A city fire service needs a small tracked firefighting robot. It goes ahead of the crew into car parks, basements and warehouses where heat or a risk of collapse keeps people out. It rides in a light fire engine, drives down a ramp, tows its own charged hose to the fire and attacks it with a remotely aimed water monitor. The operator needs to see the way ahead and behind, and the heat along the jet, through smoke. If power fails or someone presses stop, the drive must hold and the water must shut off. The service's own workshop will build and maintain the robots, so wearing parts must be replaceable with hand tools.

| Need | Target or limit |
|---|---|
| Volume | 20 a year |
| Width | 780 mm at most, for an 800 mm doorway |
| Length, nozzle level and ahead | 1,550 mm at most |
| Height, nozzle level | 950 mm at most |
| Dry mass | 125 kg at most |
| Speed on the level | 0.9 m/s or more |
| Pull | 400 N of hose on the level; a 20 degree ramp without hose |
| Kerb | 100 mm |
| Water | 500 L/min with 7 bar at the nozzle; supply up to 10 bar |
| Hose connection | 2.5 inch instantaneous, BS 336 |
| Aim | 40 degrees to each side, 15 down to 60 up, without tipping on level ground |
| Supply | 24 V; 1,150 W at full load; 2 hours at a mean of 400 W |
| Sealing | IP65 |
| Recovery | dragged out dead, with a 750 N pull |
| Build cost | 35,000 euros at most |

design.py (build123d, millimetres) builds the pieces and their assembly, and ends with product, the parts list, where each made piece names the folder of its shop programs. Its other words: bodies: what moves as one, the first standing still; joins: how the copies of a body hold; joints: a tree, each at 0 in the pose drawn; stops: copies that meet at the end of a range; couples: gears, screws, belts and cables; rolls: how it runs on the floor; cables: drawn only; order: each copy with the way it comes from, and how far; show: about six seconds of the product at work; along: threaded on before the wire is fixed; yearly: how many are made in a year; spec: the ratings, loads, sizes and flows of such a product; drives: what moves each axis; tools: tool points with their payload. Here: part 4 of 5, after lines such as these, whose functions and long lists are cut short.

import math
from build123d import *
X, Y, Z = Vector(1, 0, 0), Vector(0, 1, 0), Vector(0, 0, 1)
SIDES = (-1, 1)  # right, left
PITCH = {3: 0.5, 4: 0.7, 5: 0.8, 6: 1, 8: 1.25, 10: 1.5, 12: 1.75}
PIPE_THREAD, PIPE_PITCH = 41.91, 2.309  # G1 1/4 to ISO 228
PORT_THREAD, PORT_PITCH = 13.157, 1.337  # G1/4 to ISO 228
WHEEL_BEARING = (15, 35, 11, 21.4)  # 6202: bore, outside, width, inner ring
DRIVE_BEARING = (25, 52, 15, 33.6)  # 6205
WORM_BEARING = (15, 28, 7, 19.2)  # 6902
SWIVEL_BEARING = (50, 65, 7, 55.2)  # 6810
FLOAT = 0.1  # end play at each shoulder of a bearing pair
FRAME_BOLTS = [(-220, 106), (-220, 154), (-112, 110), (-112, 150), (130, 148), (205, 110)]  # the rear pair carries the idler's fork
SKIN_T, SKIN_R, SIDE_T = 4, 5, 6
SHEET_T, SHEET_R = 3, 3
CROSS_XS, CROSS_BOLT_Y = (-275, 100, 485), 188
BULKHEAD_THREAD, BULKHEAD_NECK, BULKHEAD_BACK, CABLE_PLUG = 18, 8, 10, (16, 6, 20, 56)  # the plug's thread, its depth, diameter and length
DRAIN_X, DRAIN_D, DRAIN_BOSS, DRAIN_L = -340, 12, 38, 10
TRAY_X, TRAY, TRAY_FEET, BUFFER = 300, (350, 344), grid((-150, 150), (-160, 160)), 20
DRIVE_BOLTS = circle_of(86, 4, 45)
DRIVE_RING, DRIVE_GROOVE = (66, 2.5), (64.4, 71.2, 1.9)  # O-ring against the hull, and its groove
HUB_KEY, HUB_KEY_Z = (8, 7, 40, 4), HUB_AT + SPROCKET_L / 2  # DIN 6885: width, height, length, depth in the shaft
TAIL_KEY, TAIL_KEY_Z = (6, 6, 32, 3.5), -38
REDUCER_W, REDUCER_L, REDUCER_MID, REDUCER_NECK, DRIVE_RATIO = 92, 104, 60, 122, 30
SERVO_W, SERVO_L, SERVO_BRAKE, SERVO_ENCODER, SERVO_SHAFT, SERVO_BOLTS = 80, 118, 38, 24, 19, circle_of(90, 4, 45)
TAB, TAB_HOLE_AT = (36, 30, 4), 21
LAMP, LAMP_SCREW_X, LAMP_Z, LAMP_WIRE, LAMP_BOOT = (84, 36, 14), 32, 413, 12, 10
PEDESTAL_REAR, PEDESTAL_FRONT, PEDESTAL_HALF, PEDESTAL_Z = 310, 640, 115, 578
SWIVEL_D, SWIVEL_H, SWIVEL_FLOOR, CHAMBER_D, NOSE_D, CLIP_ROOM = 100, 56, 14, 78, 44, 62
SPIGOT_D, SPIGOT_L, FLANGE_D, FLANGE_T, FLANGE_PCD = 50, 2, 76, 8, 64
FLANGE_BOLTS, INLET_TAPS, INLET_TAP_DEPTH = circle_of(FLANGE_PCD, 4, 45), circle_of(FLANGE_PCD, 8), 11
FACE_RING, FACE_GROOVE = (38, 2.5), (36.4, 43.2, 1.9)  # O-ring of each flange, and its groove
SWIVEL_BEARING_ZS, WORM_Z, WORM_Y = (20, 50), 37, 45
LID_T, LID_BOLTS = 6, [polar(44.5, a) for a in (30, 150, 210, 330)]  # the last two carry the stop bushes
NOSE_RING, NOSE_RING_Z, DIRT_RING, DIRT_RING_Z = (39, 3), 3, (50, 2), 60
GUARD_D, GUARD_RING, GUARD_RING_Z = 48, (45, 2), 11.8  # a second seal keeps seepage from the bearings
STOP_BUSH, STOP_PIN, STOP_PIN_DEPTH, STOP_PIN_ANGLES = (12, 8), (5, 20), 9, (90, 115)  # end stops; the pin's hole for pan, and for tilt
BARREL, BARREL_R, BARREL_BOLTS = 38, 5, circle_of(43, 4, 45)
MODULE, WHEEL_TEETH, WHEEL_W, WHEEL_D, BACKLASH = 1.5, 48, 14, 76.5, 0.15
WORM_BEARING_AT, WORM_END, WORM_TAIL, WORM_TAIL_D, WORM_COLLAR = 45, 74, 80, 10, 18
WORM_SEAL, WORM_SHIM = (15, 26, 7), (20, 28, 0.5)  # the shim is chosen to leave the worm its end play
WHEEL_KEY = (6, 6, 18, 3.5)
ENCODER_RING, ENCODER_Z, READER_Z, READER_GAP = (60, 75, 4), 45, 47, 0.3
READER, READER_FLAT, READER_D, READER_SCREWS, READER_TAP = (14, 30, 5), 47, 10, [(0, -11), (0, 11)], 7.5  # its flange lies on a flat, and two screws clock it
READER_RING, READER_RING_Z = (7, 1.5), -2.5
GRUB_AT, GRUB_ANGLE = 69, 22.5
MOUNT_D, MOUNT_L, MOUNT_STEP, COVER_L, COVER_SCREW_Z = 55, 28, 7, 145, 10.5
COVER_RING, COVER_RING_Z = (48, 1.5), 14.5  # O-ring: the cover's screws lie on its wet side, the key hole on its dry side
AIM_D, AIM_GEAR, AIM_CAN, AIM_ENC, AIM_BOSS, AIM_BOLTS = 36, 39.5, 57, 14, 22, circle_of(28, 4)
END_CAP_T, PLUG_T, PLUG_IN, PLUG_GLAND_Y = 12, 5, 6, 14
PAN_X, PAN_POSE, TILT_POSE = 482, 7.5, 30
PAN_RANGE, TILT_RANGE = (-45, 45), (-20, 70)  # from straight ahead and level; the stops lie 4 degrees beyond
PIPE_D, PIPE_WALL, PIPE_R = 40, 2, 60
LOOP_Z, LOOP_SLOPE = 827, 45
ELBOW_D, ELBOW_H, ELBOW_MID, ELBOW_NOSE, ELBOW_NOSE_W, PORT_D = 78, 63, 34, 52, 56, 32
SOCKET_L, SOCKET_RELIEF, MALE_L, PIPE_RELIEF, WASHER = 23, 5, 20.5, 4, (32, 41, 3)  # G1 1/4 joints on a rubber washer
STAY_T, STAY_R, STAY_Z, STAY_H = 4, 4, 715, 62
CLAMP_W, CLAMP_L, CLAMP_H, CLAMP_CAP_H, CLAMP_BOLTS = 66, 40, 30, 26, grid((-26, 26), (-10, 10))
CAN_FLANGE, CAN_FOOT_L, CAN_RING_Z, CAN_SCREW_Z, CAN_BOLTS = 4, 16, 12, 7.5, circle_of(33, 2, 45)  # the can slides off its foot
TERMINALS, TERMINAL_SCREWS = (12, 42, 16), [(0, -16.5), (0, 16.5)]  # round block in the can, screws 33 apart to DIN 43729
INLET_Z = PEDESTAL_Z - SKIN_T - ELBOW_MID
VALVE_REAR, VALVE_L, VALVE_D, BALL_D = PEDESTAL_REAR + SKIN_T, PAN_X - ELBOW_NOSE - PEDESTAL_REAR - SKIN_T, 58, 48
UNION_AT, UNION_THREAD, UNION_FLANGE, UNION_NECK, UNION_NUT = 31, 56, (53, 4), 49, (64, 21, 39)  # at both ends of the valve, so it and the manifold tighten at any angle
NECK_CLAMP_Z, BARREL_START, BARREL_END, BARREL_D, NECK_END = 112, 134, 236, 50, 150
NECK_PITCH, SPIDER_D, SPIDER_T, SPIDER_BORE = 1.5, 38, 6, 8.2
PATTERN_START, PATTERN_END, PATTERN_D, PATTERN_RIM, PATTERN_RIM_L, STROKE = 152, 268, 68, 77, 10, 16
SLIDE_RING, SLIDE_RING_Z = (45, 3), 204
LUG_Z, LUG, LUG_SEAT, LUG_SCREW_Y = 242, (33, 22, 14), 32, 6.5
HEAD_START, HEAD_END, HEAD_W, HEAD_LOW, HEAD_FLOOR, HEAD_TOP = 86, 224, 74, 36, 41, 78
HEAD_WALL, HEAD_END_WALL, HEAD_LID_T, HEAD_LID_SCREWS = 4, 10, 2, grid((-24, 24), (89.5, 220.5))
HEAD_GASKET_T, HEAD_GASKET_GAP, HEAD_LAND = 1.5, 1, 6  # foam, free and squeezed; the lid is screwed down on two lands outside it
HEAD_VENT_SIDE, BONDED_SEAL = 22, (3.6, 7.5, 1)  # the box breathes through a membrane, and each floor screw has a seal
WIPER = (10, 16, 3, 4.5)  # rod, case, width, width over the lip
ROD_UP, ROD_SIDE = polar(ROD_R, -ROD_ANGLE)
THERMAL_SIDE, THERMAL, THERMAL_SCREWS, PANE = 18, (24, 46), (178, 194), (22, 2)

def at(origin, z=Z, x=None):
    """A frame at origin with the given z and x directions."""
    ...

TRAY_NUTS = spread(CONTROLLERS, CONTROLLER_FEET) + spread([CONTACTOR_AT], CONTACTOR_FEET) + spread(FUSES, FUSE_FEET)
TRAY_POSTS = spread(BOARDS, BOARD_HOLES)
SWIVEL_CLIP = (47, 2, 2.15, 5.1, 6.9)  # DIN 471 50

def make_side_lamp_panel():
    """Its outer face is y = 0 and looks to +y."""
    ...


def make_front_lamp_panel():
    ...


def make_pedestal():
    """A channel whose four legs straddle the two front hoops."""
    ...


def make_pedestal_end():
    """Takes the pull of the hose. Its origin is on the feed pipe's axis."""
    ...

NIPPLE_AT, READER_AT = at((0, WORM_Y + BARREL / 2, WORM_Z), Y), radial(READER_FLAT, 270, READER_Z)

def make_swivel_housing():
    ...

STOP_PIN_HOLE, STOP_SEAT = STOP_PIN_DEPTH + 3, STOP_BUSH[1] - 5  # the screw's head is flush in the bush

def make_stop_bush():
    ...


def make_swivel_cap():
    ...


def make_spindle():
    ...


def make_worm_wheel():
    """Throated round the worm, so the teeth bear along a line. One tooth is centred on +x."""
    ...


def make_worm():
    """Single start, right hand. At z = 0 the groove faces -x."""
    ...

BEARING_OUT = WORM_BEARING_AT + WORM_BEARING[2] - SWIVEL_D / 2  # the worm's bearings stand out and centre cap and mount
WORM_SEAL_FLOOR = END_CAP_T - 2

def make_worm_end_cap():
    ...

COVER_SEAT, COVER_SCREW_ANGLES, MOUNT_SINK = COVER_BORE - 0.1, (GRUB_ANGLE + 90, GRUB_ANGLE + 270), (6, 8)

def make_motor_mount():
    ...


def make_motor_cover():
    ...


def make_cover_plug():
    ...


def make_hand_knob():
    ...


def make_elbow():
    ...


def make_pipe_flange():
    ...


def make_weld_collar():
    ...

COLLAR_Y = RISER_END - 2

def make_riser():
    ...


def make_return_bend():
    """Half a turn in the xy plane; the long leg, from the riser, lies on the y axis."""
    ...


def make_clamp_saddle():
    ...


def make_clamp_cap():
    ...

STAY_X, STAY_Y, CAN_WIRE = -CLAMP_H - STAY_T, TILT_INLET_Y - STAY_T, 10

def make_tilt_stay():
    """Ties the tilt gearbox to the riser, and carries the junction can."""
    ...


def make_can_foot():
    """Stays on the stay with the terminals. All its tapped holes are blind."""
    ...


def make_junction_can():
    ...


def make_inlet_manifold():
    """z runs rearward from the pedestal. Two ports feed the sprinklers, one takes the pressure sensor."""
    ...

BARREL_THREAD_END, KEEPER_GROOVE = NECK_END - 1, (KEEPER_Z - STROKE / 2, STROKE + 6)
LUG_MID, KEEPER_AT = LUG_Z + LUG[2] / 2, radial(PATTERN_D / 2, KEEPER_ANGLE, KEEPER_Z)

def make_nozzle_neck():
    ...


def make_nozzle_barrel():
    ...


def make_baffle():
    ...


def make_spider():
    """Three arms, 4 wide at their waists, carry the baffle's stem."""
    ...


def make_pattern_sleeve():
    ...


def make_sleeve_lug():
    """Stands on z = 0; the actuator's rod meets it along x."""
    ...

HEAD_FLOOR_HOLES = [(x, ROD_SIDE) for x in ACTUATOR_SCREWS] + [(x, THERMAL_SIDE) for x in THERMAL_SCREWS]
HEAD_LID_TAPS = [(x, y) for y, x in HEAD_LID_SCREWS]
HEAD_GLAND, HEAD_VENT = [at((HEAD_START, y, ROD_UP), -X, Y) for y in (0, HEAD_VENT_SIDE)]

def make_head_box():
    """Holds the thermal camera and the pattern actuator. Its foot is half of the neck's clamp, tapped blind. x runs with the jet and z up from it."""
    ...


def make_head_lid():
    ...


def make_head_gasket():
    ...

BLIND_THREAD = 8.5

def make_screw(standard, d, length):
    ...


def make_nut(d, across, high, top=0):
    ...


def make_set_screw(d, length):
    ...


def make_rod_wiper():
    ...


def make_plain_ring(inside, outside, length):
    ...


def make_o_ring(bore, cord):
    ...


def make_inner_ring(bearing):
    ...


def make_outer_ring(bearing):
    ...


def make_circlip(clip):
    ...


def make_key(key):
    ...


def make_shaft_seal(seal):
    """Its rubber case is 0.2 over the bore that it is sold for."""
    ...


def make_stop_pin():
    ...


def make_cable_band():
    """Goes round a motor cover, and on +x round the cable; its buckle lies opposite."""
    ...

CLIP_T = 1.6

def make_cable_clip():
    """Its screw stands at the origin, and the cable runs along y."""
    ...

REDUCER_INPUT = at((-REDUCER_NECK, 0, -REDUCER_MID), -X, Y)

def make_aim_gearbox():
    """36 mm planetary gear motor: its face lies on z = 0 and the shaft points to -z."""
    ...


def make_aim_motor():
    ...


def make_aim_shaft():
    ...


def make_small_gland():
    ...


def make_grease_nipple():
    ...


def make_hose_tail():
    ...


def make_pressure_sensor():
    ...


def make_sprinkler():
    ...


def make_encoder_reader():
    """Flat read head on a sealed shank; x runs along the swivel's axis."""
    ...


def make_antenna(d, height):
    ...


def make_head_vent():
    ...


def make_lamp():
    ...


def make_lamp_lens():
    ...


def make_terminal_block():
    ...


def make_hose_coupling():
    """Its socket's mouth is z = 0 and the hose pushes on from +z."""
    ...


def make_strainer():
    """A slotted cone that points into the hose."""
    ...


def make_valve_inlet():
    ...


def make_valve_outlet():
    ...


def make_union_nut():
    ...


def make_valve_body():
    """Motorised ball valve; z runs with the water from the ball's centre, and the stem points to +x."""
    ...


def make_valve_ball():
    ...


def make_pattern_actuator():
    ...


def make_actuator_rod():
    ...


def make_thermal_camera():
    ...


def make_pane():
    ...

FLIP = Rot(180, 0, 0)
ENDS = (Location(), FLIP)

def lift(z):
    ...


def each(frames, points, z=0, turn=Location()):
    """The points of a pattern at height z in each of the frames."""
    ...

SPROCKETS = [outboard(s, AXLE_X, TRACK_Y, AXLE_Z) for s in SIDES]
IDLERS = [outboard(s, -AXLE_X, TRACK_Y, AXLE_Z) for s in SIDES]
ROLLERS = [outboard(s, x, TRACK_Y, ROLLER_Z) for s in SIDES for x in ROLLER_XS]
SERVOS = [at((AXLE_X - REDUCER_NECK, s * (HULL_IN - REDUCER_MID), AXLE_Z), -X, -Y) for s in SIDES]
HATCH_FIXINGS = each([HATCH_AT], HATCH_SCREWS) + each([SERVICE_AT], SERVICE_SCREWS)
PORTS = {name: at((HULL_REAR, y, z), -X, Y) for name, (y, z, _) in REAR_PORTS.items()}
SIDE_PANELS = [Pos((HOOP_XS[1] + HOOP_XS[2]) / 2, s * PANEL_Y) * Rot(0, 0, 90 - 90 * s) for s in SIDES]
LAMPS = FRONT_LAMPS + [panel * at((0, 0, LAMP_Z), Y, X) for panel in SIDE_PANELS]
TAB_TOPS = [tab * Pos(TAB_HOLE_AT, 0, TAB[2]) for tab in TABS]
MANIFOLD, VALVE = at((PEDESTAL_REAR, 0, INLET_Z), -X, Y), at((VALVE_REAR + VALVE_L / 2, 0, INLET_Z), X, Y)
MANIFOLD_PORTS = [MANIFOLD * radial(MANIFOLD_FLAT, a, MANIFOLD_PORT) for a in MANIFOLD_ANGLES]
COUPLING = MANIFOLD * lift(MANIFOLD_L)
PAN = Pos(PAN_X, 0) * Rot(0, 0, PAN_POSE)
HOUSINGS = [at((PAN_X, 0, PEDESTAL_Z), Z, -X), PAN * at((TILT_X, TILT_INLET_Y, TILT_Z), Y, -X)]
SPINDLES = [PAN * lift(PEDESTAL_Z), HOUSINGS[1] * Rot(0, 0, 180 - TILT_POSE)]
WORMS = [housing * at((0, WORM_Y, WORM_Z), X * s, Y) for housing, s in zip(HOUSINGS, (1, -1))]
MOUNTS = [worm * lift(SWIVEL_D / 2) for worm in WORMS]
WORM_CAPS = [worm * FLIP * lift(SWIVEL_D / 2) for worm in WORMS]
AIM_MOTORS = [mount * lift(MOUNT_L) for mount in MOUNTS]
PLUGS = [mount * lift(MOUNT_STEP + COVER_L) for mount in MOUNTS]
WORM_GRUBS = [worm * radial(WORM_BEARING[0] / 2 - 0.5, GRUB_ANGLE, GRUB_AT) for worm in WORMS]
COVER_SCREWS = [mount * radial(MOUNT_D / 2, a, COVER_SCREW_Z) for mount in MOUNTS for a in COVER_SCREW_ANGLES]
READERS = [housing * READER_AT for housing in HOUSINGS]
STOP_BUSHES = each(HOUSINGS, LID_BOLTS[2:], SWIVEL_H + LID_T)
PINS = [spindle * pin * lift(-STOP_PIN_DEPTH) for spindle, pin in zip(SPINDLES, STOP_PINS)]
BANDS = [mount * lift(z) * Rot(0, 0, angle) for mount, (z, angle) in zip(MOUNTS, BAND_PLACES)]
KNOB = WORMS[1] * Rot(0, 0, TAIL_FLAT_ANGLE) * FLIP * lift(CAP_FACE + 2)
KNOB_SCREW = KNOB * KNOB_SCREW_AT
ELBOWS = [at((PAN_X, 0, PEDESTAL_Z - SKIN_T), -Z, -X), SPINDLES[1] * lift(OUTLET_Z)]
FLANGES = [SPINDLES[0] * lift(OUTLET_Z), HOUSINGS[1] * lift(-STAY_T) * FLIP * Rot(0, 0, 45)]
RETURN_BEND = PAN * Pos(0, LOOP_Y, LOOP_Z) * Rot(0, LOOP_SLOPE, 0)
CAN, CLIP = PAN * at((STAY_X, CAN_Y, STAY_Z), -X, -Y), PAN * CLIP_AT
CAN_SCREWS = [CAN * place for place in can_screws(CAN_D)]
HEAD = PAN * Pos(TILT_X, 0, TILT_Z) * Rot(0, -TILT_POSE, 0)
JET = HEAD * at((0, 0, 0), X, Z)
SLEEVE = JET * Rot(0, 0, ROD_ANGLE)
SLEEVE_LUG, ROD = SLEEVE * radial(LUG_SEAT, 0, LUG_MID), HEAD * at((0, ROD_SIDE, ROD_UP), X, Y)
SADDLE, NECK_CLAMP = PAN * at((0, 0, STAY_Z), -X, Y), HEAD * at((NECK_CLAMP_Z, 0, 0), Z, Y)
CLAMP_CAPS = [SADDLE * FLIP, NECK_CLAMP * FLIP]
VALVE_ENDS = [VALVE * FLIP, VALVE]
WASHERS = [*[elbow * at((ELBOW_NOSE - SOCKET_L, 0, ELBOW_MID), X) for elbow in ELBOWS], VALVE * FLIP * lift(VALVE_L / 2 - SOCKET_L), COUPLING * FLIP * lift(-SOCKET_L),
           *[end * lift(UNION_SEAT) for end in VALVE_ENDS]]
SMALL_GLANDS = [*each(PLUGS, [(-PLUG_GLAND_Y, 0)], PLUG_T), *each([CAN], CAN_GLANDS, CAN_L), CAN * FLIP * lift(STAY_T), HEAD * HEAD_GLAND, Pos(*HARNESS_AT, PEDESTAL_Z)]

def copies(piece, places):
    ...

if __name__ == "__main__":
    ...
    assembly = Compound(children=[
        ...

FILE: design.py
        TAB_TOPS[1] * make_antenna(14, 345),  # Video antenna-1
        *copies(make_sprinkler(), TAB_TOPS[2:]),  # Sprinkler
        *copies(make_nut(12, 18, 6), [top * FLIP * lift(TAB[2]) for top in TAB_TOPS] + [PORTS["vent"] * FLIP * lift(SKIN_T)]),  # Thin nut M12
        *copies(make_side_lamp_panel(), SIDE_PANELS),  # Side lamp panel
        Location() * make_front_lamp_panel(),  # Front lamp panel-1
        *copies(make_lamp(), LAMPS),  # Lamp
        *copies(make_lamp_lens(), LAMPS),  # Lamp lens
        *copies(make_screw("ISO7380", 4, 10), each(LAMPS, [(-LAMP_SCREW_X, 0), (LAMP_SCREW_X, 0)], -SHEET_T, FLIP)),  # Lamp screw
        Location() * make_pedestal(),  # Pedestal-1
        at((PEDESTAL_REAR, 0, INLET_Z), X, Y) * make_pedestal_end(),  # Pedestal end-1
        # waterway
        COUPLING * make_hose_coupling(),  # Hose coupling-1
        COUPLING * make_strainer(),  # Strainer-1
        MANIFOLD * make_inlet_manifold(),  # Inlet manifold-1
        *copies(make_hose_tail(), MANIFOLD_PORTS[::2]),  # Hose tail
        MANIFOLD_PORTS[1] * make_pressure_sensor(),  # Pressure sensor-1
        VALVE * make_valve_body(),  # Valve body-1
        VALVE * make_valve_ball(),  # Valve ball-1
        VALVE_ENDS[0] * make_valve_inlet(),  # Valve inlet-1
        VALVE_ENDS[1] * make_valve_outlet(),  # Valve outlet-1
        *copies(make_union_nut(), VALVE_ENDS),  # Union nut
        *copies(make_plain_ring(*WASHER), WASHERS),  # Pipe washer
        *copies(make_elbow(), ELBOWS),  # Elbow
        *copies(make_screw("ISO4762", 5, 75), each(ELBOWS[:1], FLANGE_BOLTS, ELBOW_H)),  # Inlet screw
        *copies(make_screw("ISO4762", 5, 70), each(ELBOWS[1:], FLANGE_BOLTS, ELBOW_H)),  # Nozzle screw
        *copies(make_o_ring(*FACE_RING), each(ELBOWS + FLANGES, [(0, 0)], SPIGOT_L + FACE_GROOVE[2] / 2)),  # Flange O-ring
        *copies(make_pipe_flange(), FLANGES),  # Pipe flange
        *copies(make_screw("ISO4762", 5, 16), each(FLANGES[:1], FLANGE_BOLTS, FLANGE_T) + each(HOUSINGS, LID_BOLTS[:2], SWIVEL_H + LID_T)),  # Swivel screw
        *copies(make_screw("ISO4762", 5, 20), each(FLANGES[1:], FLANGE_BOLTS, FLANGE_T) + [ROD * lift(LUG_Z + LUG[2])]),  # Flange screw
        PAN * make_riser(),  # Riser-1
        PAN * at((0, COLLAR_Y, LOOP_Z), Y) * make_weld_collar(),  # Weld collar-1
        RETURN_BEND * make_return_bend(),  # Return bend-1
        SADDLE * make_clamp_saddle(),  # Clamp saddle-1
        *copies(make_clamp_cap(), CLAMP_CAPS),  # Clamp cap
        *copies(make_screw("ISO4762", 5, 40), each(CLAMP_CAPS, CLAMP_BOLTS, CLAMP_CAP_H)),  # Clamp screw

        *copies(make_screw("ISO4762", 5, 16), each([SADDLE], CLAMP_BOLTS, -STAY_X)),  # Stay screw
        PAN * make_tilt_stay(),  # Tilt stay-1
        CLIP * make_cable_clip(),  # Cable clip-1
        CLIP * lift(CLIP_T) * make_screw("ISO7380", 5, 8),  # Clip screw-1
        CAN * make_can_foot(),  # Can foot-1
        *copies(make_screw("ISO4762", 4, 12), each([CAN], CAN_BOLTS, -STAY_T, FLIP)),  # Can foot screw
        CAN * lift(CAN_FOOT_L) * make_terminal_block(),  # Terminal block-1
        *copies(make_screw("ISO4762", 4, 25), each([CAN], TERMINAL_SCREWS, CAN_FOOT_L + TERMINALS[2])),  # Terminal screw
        CAN * make_junction_can(),  # Junction can-1
        *copies(make_screw("ISO7380", 3, 10), CAN_SCREWS),  # Can screw
        *copies(make_small_gland(), SMALL_GLANDS),  # Small gland
        # swivel gearboxes: pan, then tilt
        *copies(make_swivel_housing(), HOUSINGS),  # Swivel housing
        *copies(make_swivel_cap(), HOUSINGS),  # Swivel cap
        *copies(make_stop_bush(), STOP_BUSHES),  # Stop bush
        *copies(make_screw("ISO4762", 5, 20), [place * lift(STOP_SEAT) for place in STOP_BUSHES]),  # Stop screw
        *copies(make_spindle(), SPINDLES),  # Spindle
        *copies(make_stop_pin(), PINS),  # Stop pin
        *copies(make_outer_ring(SWIVEL_BEARING), [spindle * lift(z) for spindle in SPINDLES for z in SWIVEL_BEARING_ZS]),  # Swivel bearing outer
        *copies(make_inner_ring(SWIVEL_BEARING), [spindle * lift(z) for spindle in SPINDLES for z in SWIVEL_BEARING_ZS]),  # Swivel bearing inner
        *copies(make_circlip(SWIVEL_CLIP), [spindle * lift(SWIVEL_BEARING_ZS[0] - SWIVEL_CLIP[1]) for spindle in SPINDLES]),  # Spindle circlip
        *copies(make_o_ring(*NOSE_RING), [spindle * lift(NOSE_RING_Z) for spindle in SPINDLES]),  # Pressure O-ring
        *copies(make_o_ring(*GUARD_RING), [spindle * lift(GUARD_RING_Z) for spindle in SPINDLES]),  # Guard O-ring
        *copies(make_o_ring(*DIRT_RING), [spindle * lift(DIRT_RING_Z) for spindle in SPINDLES]),  # Dirt O-ring
        *copies(make_worm_wheel(), SPINDLES),  # Worm wheel
        *copies(make_key(WHEEL_KEY), [spindle * at((SWIVEL_BEARING[0] / 2 - WHEEL_KEY[3], 0, WORM_Z), X, Z) for spindle in SPINDLES]),  # Wheel key
        *copies(make_plain_ring(*ENCODER_RING), [spindle * lift(ENCODER_Z) for spindle in SPINDLES]),  # Encoder ring
        *copies(make_encoder_reader(), READERS),  # Encoder reader
        *copies(make_o_ring(*READER_RING), [reader * lift(READER_RING_Z) for reader in READERS]),  # Reader O-ring
        *copies(make_screw("ISO4762", 3, 10), each(READERS, READER_SCREWS, READER[2])),  # Reader screw
        *copies(make_grease_nipple(), [housing * NIPPLE_AT for housing in HOUSINGS]),  # Grease nipple
        *copies(make_worm(), WORMS),  # Worm
        *copies(make_outer_ring(WORM_BEARING), [worm * end * lift(WORM_BEARING_AT) for worm in WORMS for end in ENDS]),  # Worm bearing outer
        *copies(make_inner_ring(WORM_BEARING), [worm * end * lift(WORM_BEARING_AT) for worm in WORMS for end in ENDS]),  # Worm bearing inner
        *copies(make_worm_end_cap(), WORM_CAPS),  # Worm end cap
        *copies(make_shaft_seal(WORM_SEAL), [cap * lift(WORM_SEAL_FLOOR) * FLIP for cap in WORM_CAPS]),  # Worm seal
        *copies(make_plain_ring(*WORM_SHIM), [cap * lift(BEARING_OUT + FLOAT) for cap in WORM_CAPS]),  # Worm shim
        *copies(make_screw("ISO4762", 3, 20), each(WORM_CAPS, BARREL_BOLTS, END_CAP_T)),  # End cap screw
        *copies(make_motor_mount(), MOUNTS),  # Motor mount
        *copies(make_screw("ISO4762", 3, 35), each(MOUNTS, BARREL_BOLTS, MOUNT_L)),  # Mount screw
        *copies(make_aim_gearbox(), AIM_MOTORS),  # Aim motor gearbox
        *copies(make_aim_motor(), AIM_MOTORS),  # Aim motor
        *copies(make_aim_shaft(), [motor * Rot(0, 0, GRUB_ANGLE) for motor in AIM_MOTORS]),  # Aim motor shaft
        *copies(make_screw("ISO4762", 3, 25), each(MOUNTS, AIM_BOLTS, MOUNT_SINK[1], FLIP)),  # Aim motor screw
        *copies(make_set_screw(4, 4), WORM_GRUBS),  # Worm set screw
        *copies(make_o_ring(*COVER_RING), [mount * lift(COVER_RING_Z) for mount in MOUNTS] + [CAN * lift(CAN_RING_Z)]),  # Cover O-ring
        *copies(make_motor_cover(), [mount * lift(MOUNT_STEP) for mount in MOUNTS]),  # Motor cover
        *copies(make_cover_plug(), PLUGS),  # Cover plug
        *copies(make_screw("ISO7380", 3, 6), COVER_SCREWS),  # Cover screw
        *copies(make_cable_band(), BANDS),  # Cable band
        KNOB * make_hand_knob(),  # Hand knob-1
        KNOB_SCREW * make_set_screw(4, 5),  # Knob set screw-1
        # nozzle
        JET * make_nozzle_neck(),  # Nozzle neck-1
        JET * make_nozzle_barrel(),  # Nozzle barrel-1
        JET * lift(NECK_END) * make_spider(),  # Spider-1
        JET * make_baffle(),  # Baffle-1
        JET * lift(SLIDE_RING_Z) * make_o_ring(*SLIDE_RING),  # Sleeve O-ring-1
        SLEEVE * make_pattern_sleeve(),  # Pattern sleeve-1
        SLEEVE * KEEPER_AT * make_screw("ISO7380", 5, 12),  # Keeper screw-1
        SLEEVE_LUG * make_sleeve_lug(),  # Sleeve lug-1
        *copies(make_screw("ISO4762", 4, 40), each([SLEEVE_LUG], [(0, -LUG_SCREW_Y), (0, LUG_SCREW_Y)], LUG[0])),  # Lug screw
        HEAD * make_head_box(),  # Head box-1
        HEAD * lift(HEAD_TOP - (HEAD_GASKET_GAP + HEAD_GASKET_T) / 2) * make_head_gasket(),  # Head gasket-1
        HEAD * lift(HEAD_TOP) * make_head_lid(),  # Head lid-1
        *copies(make_screw("ISO7380", 3, 10), each([HEAD], HEAD_LID_TAPS, HEAD_TOP + HEAD_LID_T)),  # Head screw
        *copies(make_plain_ring(*BONDED_SEAL), each([HEAD], HEAD_FLOOR_HOLES, HEAD_LOW, FLIP)),  # Bonded seal
        *copies(make_screw("ISO7380", 3, 12), each([HEAD], HEAD_FLOOR_HOLES, HEAD_LOW - BONDED_SEAL[2], FLIP)),  # Floor screw
        HEAD * HEAD_VENT * make_head_vent(),  # Head vent-1
        HEAD * make_pattern_actuator(),  # Pattern actuator-1
        ROD * make_actuator_rod(),  # Actuator rod-1
        ROD * lift(HEAD_END - WIPER[2]) * make_rod_wiper(),  # Rod wiper-1
        HEAD * make_thermal_camera(),  # Thermal camera-1
        HEAD * at((HEAD_END - PANE[1], THERMAL_SIDE, ROD_UP), X) * make_pane(),  # Germanium window-1
    ])


# ======================================================================== The product
def n(name, *numbers):
    return [f"{name}-{k}" for k in numbers or (1,)]


def batch(name, size, k=0, after=0):
    """The k-th run of so many copies."""
    return n(name, *range(after + k * size + 1, after + (k + 1) * size + 1))


def ones(*names, k=1):
    return [f"{name}-{k}" for name in names]


def spot(place, p=(0, 0, 0)):
    return [round(v, 3) for v in (place * Pos(*p)).position]


def way(place, v=Z):
    return [round(c, 5) for c in (place * Pos(v)).position - place.position]


def put(names, direction, travel=60):
    return {"put": names, "from": way(direction) if isinstance(direction, Location) else list(direction), "travel": travel}


def moves(names, *path):
    """Its way in, given from its place outward."""
    return {"put": names, "path": [list(move) for move in path]}


def first(names):
    return {"put": names}


def group(name, *steps):
    return {"group": name, "steps": list(steps)}


def thread(male, d, start, end, pitch=None):
    return {"male": male, "d": d, "pitch": pitch or PITCH[d], "from": list(start), "to": list(end)}


def axial(male, d, z0, z1, pitch=None):
    return [thread(male, d, (0, 0, z0), (0, 0, z1), pitch)]


def tapped(d, points, z0, z1, place=Location()):
    return [thread(False, d, spot(place, (*p, z0)), spot(place, (*p, z1))) for p in points]


def made(name, material, finish, threads=None, folder=None):
    return {name: {"folder": folder or name.lower().replace(" ", "_"), "material": material, "finish": finish, **({"threads": threads} if threads else {})}}


def bought(name, what, material=None, finish=None, grams=None, threads=None, **more):
    given = {"bought": what, "material": material, "finish": finish, "grams": grams, "threads": threads, **more}
    return {name: {key: value for key, value in given.items() if value}}


def screw(name, what, finish="stainless steel"):
    return bought(name, what, "stainless steel 304", finish)


def bearing(name, number, size, grams):
    what = f"ball bearing {number}-2RS, {size[0]} x {size[1]} x {size[2]}, radial, stainless, rubber seals on both sides"
    return bought(f"{name} outer", what, HARD_STAINLESS, "stainless steel", grams[0]) | bought(f"{name} inner", what, HARD_STAINLESS, "stainless steel", grams[1])


def lock_nut(name, d, high, pitch=1.5):
    return bought(name, f"lock nut M{d} x {pitch}", "brass", "nickel", None, axial(False, d, 0, high, pitch))


SHEET, BAR, BENT_TUBE, STAINLESS, WET_STEEL = "aluminium 5052-H32", "aluminium 6061-T6", "aluminium 6061-T4", "stainless steel 304", "stainless steel 316"
RED, BLACK, SILVER, GREY = "#c8201a paint", "black paint", "#b4b2ac anodised aluminium", "#77787a anodised aluminium"
DARK, HARD_STAINLESS = "#1c1c1e anodised aluminium", "stainless steel 420"
SERVO = "brushless servo motor 80 mm, 24 V 500 W, 3000 rpm, 1.6 N m, with spring brake, Hall sensors and encoder"
REDUCER = "right-angle planetary reducer 90 mm, 30:1, 80 N m, hollow output 20 mm"
AIM = "24 V gear motor with encoder and sealed shaft, planetary, 36 mm, 110 rpm, 1.5 N m"
BALL_VALVE = "fail-safe gear motor actuator 24 V 10 W, 15 N m, that shuts by its own capacitors when its power fails, with end switch, hand override and its true union ball valve G1 1/4, DN 32, 25 bar"
PUSHER = "linear actuator 24 V 6 W, 300 N, 4 mm/s, stroke 16, with end switches"
WORK_LAMP, STOP = "LED work lamp 24 V 6 W, IP67", "mushroom emergency stop switch IP67, 2 NC, panel hole 22 mm"

PIECES = {}
for entry in [
    made("Hull skin", SHEET, RED), made("Hull side", SHEET, RED), made("Hull rim", SHEET, RED), made("Tray bracket", BAR, RED), made("Battery cradle", SHEET, RED),
    made("Deck", SHEET, RED), made("Hatch", SHEET, RED), made("Service hatch", SHEET, RED), made("Drain boss", BAR, RED), made("Tow eye", SHEET, RED), made("Gasket stop", SHEET, "aluminium"),
    *[made(name, "foam", "black foam") for name in ("Deck gasket", "Hatch gasket", "Service gasket", "Head gasket", "Battery pad")],  # closed-cell silicone foam
    made("Heat liner", "felt", "grey felt"),  # silica fibre felt
    made("Battery strap", SHEET, "aluminium"), made("Electronics tray", SHEET, "aluminium"),
    made("Control board", "FR4", "green"), made("Power board", "FR4", "green"),
    made("Drive housing", BAR, DARK), made("Drive shaft", STAINLESS, "stainless steel"), made("Sprocket", BAR, DARK), made("Idler hub", BAR, DARK), made("Wheel drum", BAR, DARK),
    made("Road wheel", BAR, DARK), made("Roller axle", "stainless steel 303", "stainless steel"), made("Idler axle", "stainless steel 303", "stainless steel"),
    made("Axle sleeve", BAR, DARK), made("Roller cap", BAR, "#5a4634 anodised aluminium", folder="axle_cap"), made("End wheel cap", BAR, DARK, folder="axle_cap"),
    made("Inner track plate", SHEET, BLACK), made("Outer track plate", SHEET, BLACK), made("Fork plate", SHEET, BLACK),
    made("Tension yoke", STAINLESS, BLACK), made("Tension anchor", STAINLESS, BLACK), made("Frame standoff", BAR, RED),
    made("Right rail", BAR, BLACK), made("Left rail", BAR, BLACK), made("Cross member", BAR, BLACK), made("Crush sleeve", BAR, BLACK),
    made("Hoop", BENT_TUBE, BLACK), made("Rub strip", SHEET, DARK),
    made("Mounting tab", SHEET, BLACK), made("Side lamp panel", SHEET, BLACK), made("Front lamp panel", SHEET, BLACK), made("Pedestal", SHEET, BLACK), made("Pedestal end", SHEET, BLACK),
    made("Inlet manifold", BAR, DARK), made("Elbow", BAR, GREY), made("Pipe flange", WET_STEEL, "stainless steel"), made("Riser", WET_STEEL, "stainless steel"),
    made("Weld collar", WET_STEEL, "stainless steel"), made("Return bend", WET_STEEL, "stainless steel"), made("Clamp saddle", BAR, GREY), made("Clamp cap", BAR, GREY), made("Tilt stay", SHEET, GREY),
    made("Junction can", BAR, DARK), made("Can foot", BAR, DARK), made("Swivel housing", BAR, SILVER), made("Swivel cap", BAR, SILVER), made("Spindle", WET_STEEL, "stainless steel"),
    made("Stop bush", "stainless steel 303", "stainless steel"), made("Worm", HARD_STAINLESS, "stainless steel"), made("Worm end cap", BAR, SILVER), made("Motor mount", BAR, SILVER),
    made("Motor cover", BAR, DARK), made("Cover plug", BAR, SILVER), made("Hand knob", BAR, SILVER),
    made("Nozzle neck", BAR, DARK, axial(True, PIPE_D, BARREL_START + 2, NECK_END, NECK_PITCH)), made("Nozzle barrel", BAR, DARK, axial(False, PIPE_D, BARREL_START, BARREL_THREAD_END, NECK_PITCH)),
    made("Spider", WET_STEEL, "stainless steel"), made("Baffle", WET_STEEL, "stainless steel"), made("Pattern sleeve", BAR, SILVER), made("Sleeve lug", BAR, SILVER),
    made("Head box", BAR, SILVER), made("Head lid", SHEET, SILVER),
    bought("Track belt", "rubber track 110 x 54 x 44, steel cords, flame-retardant", "rubber", "black rubber", 5200),
    bought("Battery", "lithium-ion battery 25.2 V 40 Ah with 150 A management board, protection, thermistor and two handles", "plastic case", "#2a3f66 plastic", 7800),
    bought("Track motor stator", SERVO, "aluminium", "black paint", 1500), bought("Track motor rotor", SERVO, "steel", "steel", 750),
    bought("Track motor brake", SERVO, "steel", "grey steel", 600), bought("Track motor encoder", SERVO, "plastic", "black plastic", 120),
    bought("Reducer housing", REDUCER, "aluminium", "aluminium", 2700, tapped(8, DRIVE_BOLTS, 0, -16) + tapped(5, SERVO_BOLTS, 0, -12, REDUCER_INPUT)),
    bought("Reducer output", REDUCER, "steel", "steel", 500), bought("Reducer input", REDUCER, "steel", "steel", 400),
    bought("Aim motor gearbox", AIM, "steel and zinc", "steel", 182, tapped(3, AIM_BOLTS, 0, 7)), bought("Aim motor", AIM, "zinc steel", "grey zinc steel", 227), bought("Aim motor shaft", AIM, "steel C45", "steel", 11),
    bought("Worm wheel", "throated worm wheel, module 1.5, 48 teeth, single start, right hand, bronze CuSn12, finish-bored 50 with keyway and turned hub", "phosphor bronze", "bronze"),
    bought("Valve body", BALL_VALVE, WET_STEEL, "stainless steel", 1100, [t for s in SIDES for t in axial(True, UNION_THREAD, s * UNION_AT, s * (UNION_NUT[1] - 1), 2)]),
    bought("Valve inlet", BALL_VALVE, WET_STEEL, "stainless steel", 130, axial(False, PIPE_THREAD, VALVE_L / 2, VALVE_L / 2 - SOCKET_L + SOCKET_RELIEF, PIPE_PITCH)),
    bought("Valve outlet", BALL_VALVE, WET_STEEL, "stainless steel", 320, axial(True, PIPE_THREAD, VALVE_L / 2 + PIPE_RELIEF, VALVE_L / 2 + MALE_L, PIPE_PITCH)),
    bought("Union nut", BALL_VALVE, WET_STEEL, "stainless steel", 100, axial(False, UNION_THREAD, UNION_NUT[1], UNION_AT + UNION_FLANGE[1], 2)),
    bought("Valve ball", BALL_VALVE, WET_STEEL, "stainless steel", 190),
    bought("Hose coupling", "instantaneous male coupling 2.5 inch BS 336, G1 1/4 female", "aluminium", "aluminium", 330, axial(False, PIPE_THREAD, 0, 18, PIPE_PITCH)),
    bought("Strainer", "cone strainer for a 2.5 inch coupling, 2 mm slots, push fit", WET_STEEL, "stainless steel", 22),
    bought("Pipe washer", "flat sealing washer 32 x 41 x 3, EPDM", "rubber EPDM", "black rubber"),
    bought("Hose tail", "self-gripping push-on hose barb G1/4, hose 8 mm, 16 bar, brass", "brass", "brass", 23, axial(True, PORT_THREAD, 0, -8, PORT_PITCH)),
    bought("Sprinkler", "bulkhead spray nozzle M12, 4 L/min, with self-gripping push-on hose barb 8 mm", "brass", "nickel", 35, axial(True, 12, 0, -12, 1.5)),
    bought("Pressure sensor", "pressure transmitter G1/4, 16 bar, 5 V", WET_STEEL, "stainless steel", 80, axial(True, PORT_THREAD, 0, -10, PORT_PITCH)),
    bought("Pattern actuator", PUSHER, "aluminium", "black paint", 150, tapped(3, HEAD_FLOOR_HOLES[:2], HEAD_FLOOR, HEAD_FLOOR + 7)),
    bought("Actuator rod", PUSHER, STAINLESS, "stainless steel", 35, axial(False, 5, LUG_Z, LUG_Z - 10)),
    bought("Thermal camera", "thermal camera core 320 x 256, 5 V 1 W", "aluminium", "black paint", 45, tapped(3, HEAD_FLOOR_HOLES[2:], HEAD_FLOOR, HEAD_FLOOR + 7)),
    bought("Germanium window", "germanium window 22 x 2, coated", "glass", "#30343c glass", 4),
    bought("Encoder ring", "absolute magnetic encoder ring 60 x 75 x 4", "steel", "dark grey steel", 45),
    bought("Encoder reader", "absolute magnetic off-axis encoder read head, flange mounted, 5 V, SSI, 14 bit, IP67", "aluminium", "aluminium", 15),
    bought("Servo controller", "brushless servo controller 24 V 30 A, 60 A peak, CAN", "aluminium", "#33363a paint", 380),
    bought("Main contactor", "sealed contactor 24 V coil 3 W, 200 A, with precharge resistor", "plastic", "black plastic", 220),
    bought("Terminal block", "round terminal block 42 mm, 16 poles, 4 A", "pa6", "grey plastic", 25),
    bought("Main fuse", "fuse holder with bolt-down fuse 150 A 32 V", "plastic", "black plastic", 70),
    bought("Charge fuse", "fuse holder with bolt-down fuse 15 A 32 V", "plastic", "black plastic", 60),
    bought("Radio computer", "sealed computer with control receiver, video transmitter and inclination sensor, 12 V 20 W, IP67", "aluminium", "aluminium", 1400),
    bought("Control antenna", "whip antenna 433 MHz on a spring foot, stud M12", "glass fibre", "black plastic", 70, axial(True, 12, 0, -14, 1.5)),
    bought("Video antenna", "rod antenna 2.4 GHz on a spring foot, stud M12", "glass fibre", "black plastic", 90, axial(True, 12, 0, -14, 1.5)),
    bought("Driving camera", "bullet camera M20, 120 degrees, 12 V 1 W, IP68", STAINLESS, "stainless steel", 45, axial(True, 20, 0, -12, 1.5)),
    bought("Lamp", WORK_LAMP, "aluminium", "black paint", 85, tapped(4, [(-LAMP_SCREW_X, 0), (LAMP_SCREW_X, 0)], 0, 8)), bought("Lamp lens", WORK_LAMP, "glass", "#fffff0 plastic", 15),
    bought("Stop button", STOP, "pa6", "red plastic", 45, axial(True, 22, -0.5, -13, 1.5)),
    bought("Isolator switch", "battery isolator switch 32 V 200 A, panel M32, IP67", "pa6", "red plastic", 130, axial(True, 32, 0, -20, 1.5)),
    bought("Charge socket", "capped charge socket 2 pole 15 A, panel M24, IP67", "brass", "nickel", 50, axial(True, 24, 0, -16, 1.5)),
    bought("Pressure vent", "membrane pressure vent M12 x 1.5", "pa6", "black plastic", 4, axial(True, 12, 0, -10, 1.5)),
    bought("Drain plug", "socket pipe plug DIN 906 M12 x 1.5", STAINLESS, "stainless steel", 7, axial(True, DRAIN_D, 0, -DRAIN_L, 1.5)),  # its thread is tapered
    *[bought(name, f"circular panel socket M16, rear mounting M18 x 0.75, with its seal, {poles} poles, IP67", "brass", "nickel", 22,
             axial(True, BULKHEAD_THREAD, 0, BULKHEAD_NECK, 0.75) + axial(True, CABLE_PLUG[0], BULKHEAD_NECK, BULKHEAD_NECK + CABLE_PLUG[1], 0.75)) for name, poles in (("Bulkhead socket", 12), ("Valve socket", 5))],
    *[bought(name, f"circular cable plug M16, keyed, wired in the field, with its gland for 4 to 6 mm, {poles} poles, IP67", "brass", "nickel", 35, axial(False, CABLE_PLUG[0], 0, CABLE_PLUG[1] + 1, 0.75))
      for name, poles in (("Cable plug", 12), ("Valve plug", 5))],
    bought("Cable band", "band clamp 55 with an eye for a 6 mm cable, stainless", STAINLESS, "stainless steel", 14),
    bought("Cable clip", "cushioned stainless loop clamp for a 6 mm cable, silicone lined, for an M5 screw", STAINLESS, "stainless steel", 4),
    bought("Head vent", "membrane pressure vent M6 x 0.75", STAINLESS, "stainless steel", 3, axial(True, 6, 0, -7, 0.75)),
    bought("Small gland", "brass cable gland M10 x 1, cable 3 to 6 mm, IP68, long thread", "brass", "nickel", 9, axial(True, 10, 0, -8, 1)),
    lock_nut("Bulkhead nut", BULKHEAD_THREAD, 3, 0.75), lock_nut("Camera nut", 20, 4), lock_nut("Stop button nut", 22, 6), lock_nut("Socket nut", 24, 4), lock_nut("Isolator nut", 32, 5),
    bought("Grease nipple", "grease nipple M6, DIN 71412 A, straight, stainless", STAINLESS, "stainless steel", 3, axial(True, 6, 0, -5)),
    bought("Rubber buffer", "rubber buffer mount 20 x 20 M6, stud 10 mm and tapped hole", "rubber and steel", "black rubber", 20, axial(True, 6, 0, -10) + axial(False, 6, BUFFER, BUFFER - 8)),
    bought("Rail plug", "ribbed end plug for tube 30 x 30 x 2, flame-retardant", "PA6-GF30 V0", "black plastic", 6),
    bought("Bonded seal", "bonded seal M3, 3.6 x 7.5 x 1, nitrile, stainless", STAINLESS, "stainless steel", 0.3),
    bought("Rod wiper", "metal-cased rod wiper 10 x 16 x 3/4.5, NBR", "rubber NBR", "black rubber", 1),
    bought("Blind nut", "blind self-clinching nut M5, closed end, stainless", STAINLESS, "stainless steel", 2, axial(False, 5, -0.9, BLIND_THREAD)),
    bought("Shaft seal", "rotary shaft seal 30 x 52 x 7, type AS, FKM", "rubber FKM", "black rubber", 18),
    bought("Worm seal", "rotary shaft seal 15 x 26 x 7, type AS, FKM", "rubber FKM", "black rubber", 4),
    bought("Worm shim", "shim ring DIN 988 20 x 28 x 0.5, stainless", STAINLESS, "stainless steel", 1),
    bought("Stop pin", "dowel pin ISO 8734 5 m6 x 20, hardened stainless", HARD_STAINLESS, "stainless steel", 3),
    bought("Drive circlip", "shaft circlip DIN 471 25 x 1.2, groove 23.9 x 1.3", "spring steel", "blackened spring steel", 2),
    bought("Spindle circlip", "shaft circlip DIN 471 50 x 2, groove 47 x 2.15", "spring steel", "blackened spring steel", 10),
    *[bought(name, f"parallel key DIN6885 A {key[0]} x {key[1]} x {key[2]}, steel C45", "steel C45", "bright steel") for name, key in (("Sprocket key", HUB_KEY), ("Reducer key", TAIL_KEY), ("Wheel key", WHEEL_KEY))],
    *[bought(name, f"ORING {size[0]}x{size[1]}", "rubber NBR", "black rubber") for name, size in (("Drive housing O-ring", DRIVE_RING), ("Flange O-ring", FACE_RING), ("Pressure O-ring", NOSE_RING),
        ("Guard O-ring", GUARD_RING), ("Reader O-ring", READER_RING), ("Dirt O-ring", DIRT_RING), ("Cover O-ring", COVER_RING), ("Sleeve O-ring", SLIDE_RING))],
    bearing("Drive bearing", 6205, DRIVE_BEARING, (85, 43)), bearing("Wheel bearing", 6202, WHEEL_BEARING, (30, 15)), bearing("Worm bearing", 6902, WORM_BEARING, (10, 6)),
    bearing("Swivel bearing", 6810, SWIVEL_BEARING, (30, 21)),
    *[bought(name, f"hex flange bolt M6 x {length}, stainless A2, DIN 6921", STAINLESS, "stainless steel", None, axial(True, 6, 0, -length)) for name, length in (("Yoke bolt", 20), ("Anchor bolt", 12))],
    bought("Clinch nut M5", "CLINCH M5"), bought("Clinch nut M4", "CLINCH M4"), bought("Board standoff", "STANDOFF M3x10"),
    screw("Unit screw", "ISO4762 M5x10"), screw("Tray screw", "ISO7380 M6x10"), screw("Board screw", "ISO4762 M3x8"), screw("Tray unit screw", "ISO4762 M4x10"), screw("Deck screw", "ISO7380 M5x14"),
    screw("Track motor screw", "ISO4762 M5x20"), screw("Drive housing screw", "ISO4762 M8x30"), screw("Wheel bolt", "ISO4762 M8x60"), screw("Axle screw", "ISO10642 M8x20"),
    screw("Guide screw", "ISO4762 M6x12"), screw("Tension bolt", "ISO4017 M10x80"), screw("Tension nut", "ISO4032 M10"), screw("Frame bolt", "ISO4017 M10x25"), screw("Deck frame screw", "ISO4762 M6x45"),
    screw("Lock nut M8", "ISO7040 M8"), screw("Thin nut M12", "ISO4035 M12x1.5"),
    screw("Strip screw", "TAPPING 4.2x13"), screw("Lamp screw", "ISO7380 M4x10"), screw("Inlet screw", "ISO4762 M5x75"), screw("Nozzle screw", "ISO4762 M5x70"),
    screw("Swivel screw", "ISO4762 M5x16"), screw("Flange screw", "ISO4762 M5x20"), screw("Can foot screw", "ISO4762 M4x12"), screw("Terminal screw", "ISO4762 M4x25"), screw("Can screw", "ISO7380 M3x10"),
    screw("End cap screw", "ISO4762 M3x20"), screw("Stop screw", "ISO4762 M5x20"), screw("Reader screw", "ISO4762 M3x10"), screw("Clip screw", "ISO7380 M5x8"),
    screw("Keeper screw", "ISO7380 M5x12"), screw("Floor screw", "ISO7380 M3x12"),
    screw("Mount screw", "ISO4762 M3x35"), screw("Aim motor screw", "ISO4762 M3x25"), screw("Worm set screw", "ISO4026 M4x4"), screw("Knob set screw", "ISO4026 M4x5"),
    screw("Clamp screw", "ISO4762 M5x40"), screw("Stay screw", "ISO4762 M5x16"), screw("Cover screw", "ISO7380 M3x6"), screw("Lug screw", "ISO4762 M4x40"), screw("Head screw", "ISO7380 M3x10"),
]:
    PIECES |= entry

BODIES, JOINTS, COUPLES, MOTORS, JOINS = {"frame": ["Hull skin-1"]}, [], [], [], []


def hinge(name, on, place, members, **more):
    BODIES[name] = members
    JOINTS.append({"name": name, "type": "hinge", "on": on, "moves": name, "at": spot(place), "axis": way(place), **more})


def join(how, one, others):
    JOINS.extend([one, other, how] for other in others)


def races(name, *numbers):
    return n(f"{name} outer", *numbers) + n(f"{name} inner", *numbers)


def drums(k):
    return batch("Wheel drum", 2, k) + batch("Wheel bolt", 6, k) + batch("Lock nut M8", 6, k)


def across(place):
    """The same place, with z to the left."""
    return at(place.position, Y, X)


# ---- Tracks
for k, side in enumerate(("right", "left")):
    c, track = k + 1, f"{side} track"
    hinge(track, "frame", across(SPROCKETS[k]), ones("Sprocket", "Drive shaft", "Drive circlip", "Sprocket key", "Reducer key", "Reducer output", k=c) + drums(k)
          + batch("Drive bearing inner", 2, k) + n("End wheel cap", 4 + c) + n("Axle screw", 12 + c))
    hinge(f"{side} rotor", "frame", SERVOS[k], ones("Track motor rotor", "Reducer input", k=c))
    hinge(f"{side} idler", "frame", across(IDLERS[k]), n("Idler hub", c) + drums(2 + k) + batch("Wheel bearing outer", 2, 4 + k))
    COUPLES.append({"follows": f"{side} rotor", "drive": track, "ratio": DRIVE_RATIO, "between": ones("Reducer input", "Reducer output", k=c), "unit": True})
    COUPLES.append({"follows": f"{side} idler", "drive": track, "between": [f"Wheel drum-{5 + 2 * k}", f"Sprocket-{c}"], "belt": f"Track belt-{c}"})
    for j, where in enumerate(("rear", "front"), 2 * k):
        hinge(f"{side} {where} roller", "frame", across(ROLLERS[j]), n("Road wheel", j + 1) + batch("Wheel bearing outer", 2, j))
        COUPLES.append({"follows": f"{side} {where} roller", "drive": track, "between": [f"Road wheel-{j + 1}", f"Sprocket-{c}"], "belt": f"Track belt-{c}"})
        join("press", f"Road wheel-{j + 1}", batch("Wheel bearing outer", 2, j))
    MOTORS.append({"joint": track, "by": ones("Track motor stator", "Track motor rotor", k=c), "rated": 43, "peak": 65, "speed": 600, "brake": True})
    join("press", f"Idler hub-{c}", batch("Wheel bearing outer", 2, 4 + k))
    join("press", f"Drive housing-{c}", n("Shaft seal", c))
    join("press", f"Drive shaft-{c}", batch("Drive bearing inner", 2, k))
    join("snap", f"Drive shaft-{c}", n("Drive circlip", c))


# ---- Monitor
def swivel_fixed(k):
    return (ones("Swivel housing", "Swivel cap", "Encoder reader", "Reader O-ring", "Grease nipple", "Worm end cap", "Worm seal", "Worm shim", "Motor mount", "Aim motor gearbox", "Aim motor",
                 "Cover O-ring", "Motor cover", "Cover plug", "Small gland", "Cable band", k=k + 1)
            + [copy for name in ("Swivel bearing outer", "Worm bearing outer", "Stop bush", "Stop screw", "Reader screw", "Cover screw") for copy in batch(name, 2, k)]
            + batch("Swivel screw", 2, k, 4) + batch("End cap screw", 4, k) + batch("Mount screw", 4, k) + batch("Aim motor screw", 4, k))


def swivel_turning(k):
    return ones("Spindle", "Stop pin", "Spindle circlip", "Pressure O-ring", "Guard O-ring", "Dirt O-ring", "Worm wheel", "Wheel key", "Encoder ring", k=k + 1) + batch("Swivel bearing inner", 2, k)


def worm_parts(k):
    return ones("Worm", "Aim motor shaft", "Worm set screw", k=k + 1) + batch("Worm bearing inner", 2, k)


TILT_AXIS = HEAD * at((0, 0, 0), -Y)
hinge("valve", "frame", VALVE * at((0, 0, 0), X), n("Valve ball"), range=[0, 90])
hinge("pan", "frame", SPINDLES[0], swivel_turning(0) + swivel_fixed(1) + ones("Riser", "Weld collar", "Return bend", "Tilt stay", "Cable clip", "Clip screw", "Can foot", "Junction can", "Terminal block")
      + [copy for name in ("Terminal screw", "Can foot screw", "Can screw", "Pipe flange") for copy in n(name, 1, 2)] + n("Cover O-ring", 3) + n("Flange O-ring", 3, 4)
      + batch("Swivel screw", 4) + batch("Flange screw", 4) + ones("Clamp saddle", "Clamp cap") + batch("Clamp screw", 4) + batch("Stay screw", 4) + n("Small gland", 3, 4, 5, 6),
      range=[end - PAN_POSE for end in PAN_RANGE])
hinge("pan worm", "frame", WORMS[0], worm_parts(0))
hinge("tilt", "pan", TILT_AXIS, swivel_turning(1) + ones("Elbow", "Flange O-ring", "Pipe washer", "Clamp cap", k=2) + batch("Clamp screw", 4, 1) + n("Small gland", 7) + n("Lock nut M8", 25)
      + [copy for name in ("Nozzle screw", "Head screw", "Floor screw", "Bonded seal") for copy in batch(name, 4)]
      + ones("Nozzle neck", "Nozzle barrel", "Spider", "Baffle", "Sleeve O-ring", "Head box", "Head gasket", "Head lid", "Head vent", "Pattern actuator", "Rod wiper", "Thermal camera", "Germanium window"),
      range=[end - TILT_POSE for end in TILT_RANGE])
hinge("tilt worm", "pan", WORMS[1], worm_parts(1) + ones("Hand knob", "Knob set screw"))
BODIES["pattern"] = ones("Pattern sleeve", "Keeper screw", "Sleeve lug", "Actuator rod") + n("Lug screw", 1, 2) + n("Flange screw", 5)
JOINTS.append({"name": "pattern", "type": "slide", "on": "tilt", "moves": "pattern", "at": spot(JET, (0, 0, BARREL_END)), "axis": way(JET, -Z), "range": [0, STROKE]})
for k, axis in enumerate(("pan", "tilt")):
    c = k + 1
    COUPLES.append({"follows": f"{axis} worm", "drive": axis, "ratio": WHEEL_TEETH, "between": ones("Worm", "Worm wheel", k=c)})
    MOTORS.append({"joint": axis, "by": ones("Aim motor gearbox", "Aim motor shaft", k=c), "rated": 25, "peak": 40, "speed": 13})
    join("press", f"Spindle-{c}", batch("Swivel bearing inner", 2, k))
    join("press", f"Worm end cap-{c}", n("Worm seal", c))
    join("clamp", f"Motor cover-{c}", n("Cable band", c))
    join("press", f"Worm-{c}", batch("Worm bearing inner", 2, k))
    join("glue", f"Worm wheel-{c}", n("Encoder ring", c))
    join("snap", f"Spindle-{c}", n("Spindle circlip", c))
    join("glue", f"Motor cover-{c}", n("Cover plug", c))
STOP_SWING = 60 - math.degrees(math.asin((STOP_BUSH[0] + STOP_PIN[0]) / 2 / math.hypot(*LID_BOLTS[0])))  # from the middle of the range
STOPS = [{"joint": axis, "at": round(sum(ends) / 2 - pose + s * STOP_SWING, 1), "between": [f"Stop pin-{k + 1}", f"Stop bush-{bush}"]}
         for k, (axis, ends, pose, bushes) in enumerate((("pan", PAN_RANGE, PAN_POSE, (1, 2)), ("tilt", TILT_RANGE, TILT_POSE, (4, 3)))) for s, bush in zip(SIDES, bushes)]
MOTORS.append({"joint": "pattern", "by": ones("Pattern actuator", "Actuator rod"), "rated": 300, "peak": 400, "speed": 4})

MOTORS.append({"joint": "valve", "by": ones("Valve body", "Valve ball"), "rated": 15, "peak": 20, "speed": 18})

# ---- TIG welds, and what else is joined
join("weld", "Hull skin-1", n("Hull side", 1, 2) + ones("Hull rim", "Battery cradle", "Drain boss", "Tow eye"))
for k in range(2):
    join("weld", f"Hull side-{k + 1}", n("Hull rim") + batch("Tray bracket", 2, k) + batch("Frame standoff", len(FRAME_BOLTS), k))
    rail = ("Right rail-1", "Left rail-1")[k]
    join("weld", rail, batch("Cross member", 3) + batch("Hoop", 3) + n("Side lamp panel", k + 1))
    join("weld", f"Side lamp panel-{k + 1}", n("Hoop", 2, 3))
    join("press", rail, n("Rail plug", k + 1, k + 3))
join("weld", "Front lamp panel-1", n("Side lamp panel", 1, 2) + n("Hoop", 3))
join("weld", "Pedestal-1", n("Hoop", 2, 3) + n("Pedestal end"))
for k in range(len(CROSS_XS)):
    join("weld", f"Cross member-{k + 1}", batch("Crush sleeve", 2, k))
join("weld", "Cross member-1", n("Mounting tab", 1, 2))
join("weld", "Hoop-1", n("Mounting tab", 3, 4))
join("weld", "Riser-1", ones("Pipe flange", "Weld collar"))
join("weld", "Return bend-1", n("Pipe flange", 2) + n("Weld collar"))
join("press", "Battery cradle-1", n("Clinch nut M5", 1, 2))
join("press", "Deck-1", batch("Blind nut", len(HATCH_FIXINGS)))
join("press", "Service hatch-1", batch("Blind nut", 4, after=len(HATCH_FIXINGS)))
join("press", "Head box-1", n("Rod wiper"))
join("press", "Hose coupling-1", n("Strainer"))
join("glue", "Battery strap-1", n("Battery pad"))
join("press", "Electronics tray-1", batch("Clinch nut M4", len(TRAY_NUTS)) + batch("Board standoff", len(TRAY_POSTS)))
join("glue", "Hull skin-1", n("Heat liner"))
join("glue", "Head box-1", ones("Germanium window", "Head gasket"))
join("clamp", "Riser-1", ones("Clamp saddle", "Clamp cap"))
join("clamp", "Nozzle neck-1", n("Head box") + n("Clamp cap", 2))

# Thread sealant closes and locks the water threads.
join("glue", "Nozzle neck-1", n("Nozzle barrel") + n("Elbow", 2))
join("glue", "Valve outlet-1", n("Elbow"))
join("glue", "Inlet manifold-1", ones("Valve inlet", "Hose coupling", "Pressure sensor") + n("Hose tail", 1, 2))
join("glue", "Pattern sleeve-1", n("Lug screw", 1, 2) + n("Keeper screw"))
# Flange sealant closes the hull behind the drive housings' screws, the three faces of each swivel's gear case and the junction can's foot; it keeps the shim in its cap.
join("glue", "Tilt stay-1", n("Can foot"))
for c in (1, 2):
    join("glue", f"Hull side-{c}", n("Reducer housing", c))
    join("glue", f"Swivel housing-{c}", ones("Swivel cap", "Worm end cap", "Motor mount", k=c))
    join("glue", f"Worm end cap-{c}", n("Worm shim", c))
# Retaining compound holds the swivel bearings' outer rings, which go in by hand, and the stop pins.
for c in (1, 2):
    join("glue", f"Spindle-{c}", n("Stop pin", c))
    join("glue", f"Swivel housing-{c}", n("Swivel bearing outer", 2 * c - 1))
    join("glue", f"Swivel cap-{c}", n("Swivel bearing outer", 2 * c))
# Threadlocker holds the screws that turn with a shaft, and the tension bolts. All other screws and plain nuts have it too
for c in (1, 2):
    join("glue", f"Drive shaft-{c}", n("Axle screw", 12 + c))
    join("glue", f"Worm-{c}", n("Worm set screw", c))
    join("glue", f"Tension yoke-{c}", n("Tension bolt", c))
join("glue", "Hand knob-1", n("Knob set screw"))


# ---- Order of assembly
def wheel_on_axle(name, wheel, axle, j, out):
    return group(name, first(wheel), put(axle, out, 130), put(races("Wheel bearing", 2 * j + 1), out), put(races("Wheel bearing", 2 * j + 2), -out),
                 put(n("Axle sleeve", 2 * j + 1), out), put(n("Axle sleeve", 2 * j + 2), -out))


def bolt_drums(k, out):
    return [put(n("Wheel drum", 2 * k + 1), out, 80), put(n("Wheel drum", 2 * k + 2), -out, 80), put(batch("Wheel bolt", 6, k), out, 90), put(batch("Lock nut M8", 6, k), -out)]


def track_steps(k):
    c, side, out = k + 1, ("right", "left")[k], Y * SIDES[k]
    rollers = (2 * k, 2 * k + 1)
    return [
        *[wheel_on_axle(f"roller {j + 1}", n("Road wheel", j + 1), n("Roller axle", j + 1), j, out) for j in rollers],
        wheel_on_axle(f"{side} idler hub", n("Idler hub", c), n("Idler axle", c), 4 + k, out),
        group(f"{side} yoke", first(n("Tension yoke", c)), put(n("Tension bolt", c), -X, 170), put(n("Tension nut", 2 * c), X), put(n("Tension nut", 2 * c - 1), X)),
        group(f"{side} idler", first([f"@{side} idler hub"]), *bolt_drums(2 + k, out), put(n("Fork plate", 2 * c - 1), out), put(n("Fork plate", 2 * c), -out),
              put(n("End wheel cap", 2 * c - 1), out), put(n("End wheel cap", 2 * c), -out), put(n("Axle screw", 7 + 2 * c), out), put(n("Axle screw", 8 + 2 * c), -out),
              put([f"@{side} yoke"], X, 120), put(batch("Guide screw", 4, k), -out)),
        group(f"{side} track frame", first(n("Inner track plate", c)), put([f"@{side} idler"], out, 140), put(n("Tension anchor", c), X), put(batch("Anchor bolt", 4, k, 12), -out),
              *[put([f"@roller {j + 1}"], out, 140) for j in rollers],
              put(n("Roller cap", *[2 * j + 2 for j in rollers]), -out), put(n("Axle screw", *[2 * j + 2 for j in rollers]), -out)),
        put([f"@{side} track frame"], out, 160), put(batch("Frame bolt", len(FRAME_BOLTS), k), out, 170),
        put(n("Outer track plate", c), out), put(batch("Anchor bolt", 6, k) + n("Roller cap", *[2 * j + 1 for j in rollers]), out),
        put(n("Axle screw", *[2 * j + 1 for j in rollers]), out),
        group(f"{side} drive", first(n("Drive housing", c)), put(races("Drive bearing", 2 * c), out), put(n("Drive shaft", c), out, 130), put(races("Drive bearing", 2 * c - 1), -out, 90),
              put(n("Drive circlip", c), -out, 80), put(n("Shaft seal", c), out, 80), put(ones("Sprocket key", "Reducer key", k=c), X), put(n("Drive housing O-ring", c), -out, 80)),
        put([f"@{side} drive"], out, 100),
        group(f"{side} gear motor", first(ones("Reducer housing", "Reducer output", "Reducer input", k=c)),
              put(ones("Track motor stator", "Track motor rotor", "Track motor brake", "Track motor encoder", k=c), -X), put(batch("Track motor screw", 4, k), -X, 200)),
        moves([f"@{side} gear motor"], out * -60, Z * 300), put(batch("Drive housing screw", 4, k), out, 110),  # shaft and spigot carry it while its screws go in
        group(f"{side} sprocket", first(n("Sprocket", c)), *bolt_drums(k, out)),
        put([f"@{side} sprocket"], out, 110), put(n("End wheel cap", 4 + c), out), put(n("Axle screw", 12 + c), out),
        {"put": n("Track belt", c), "in_place": "wound"},  # the endless belt is levered over the wheels with the idler drawn back
        put(batch("Yoke bolt", 9, k), out),  # once the belt is tensioned
    ]
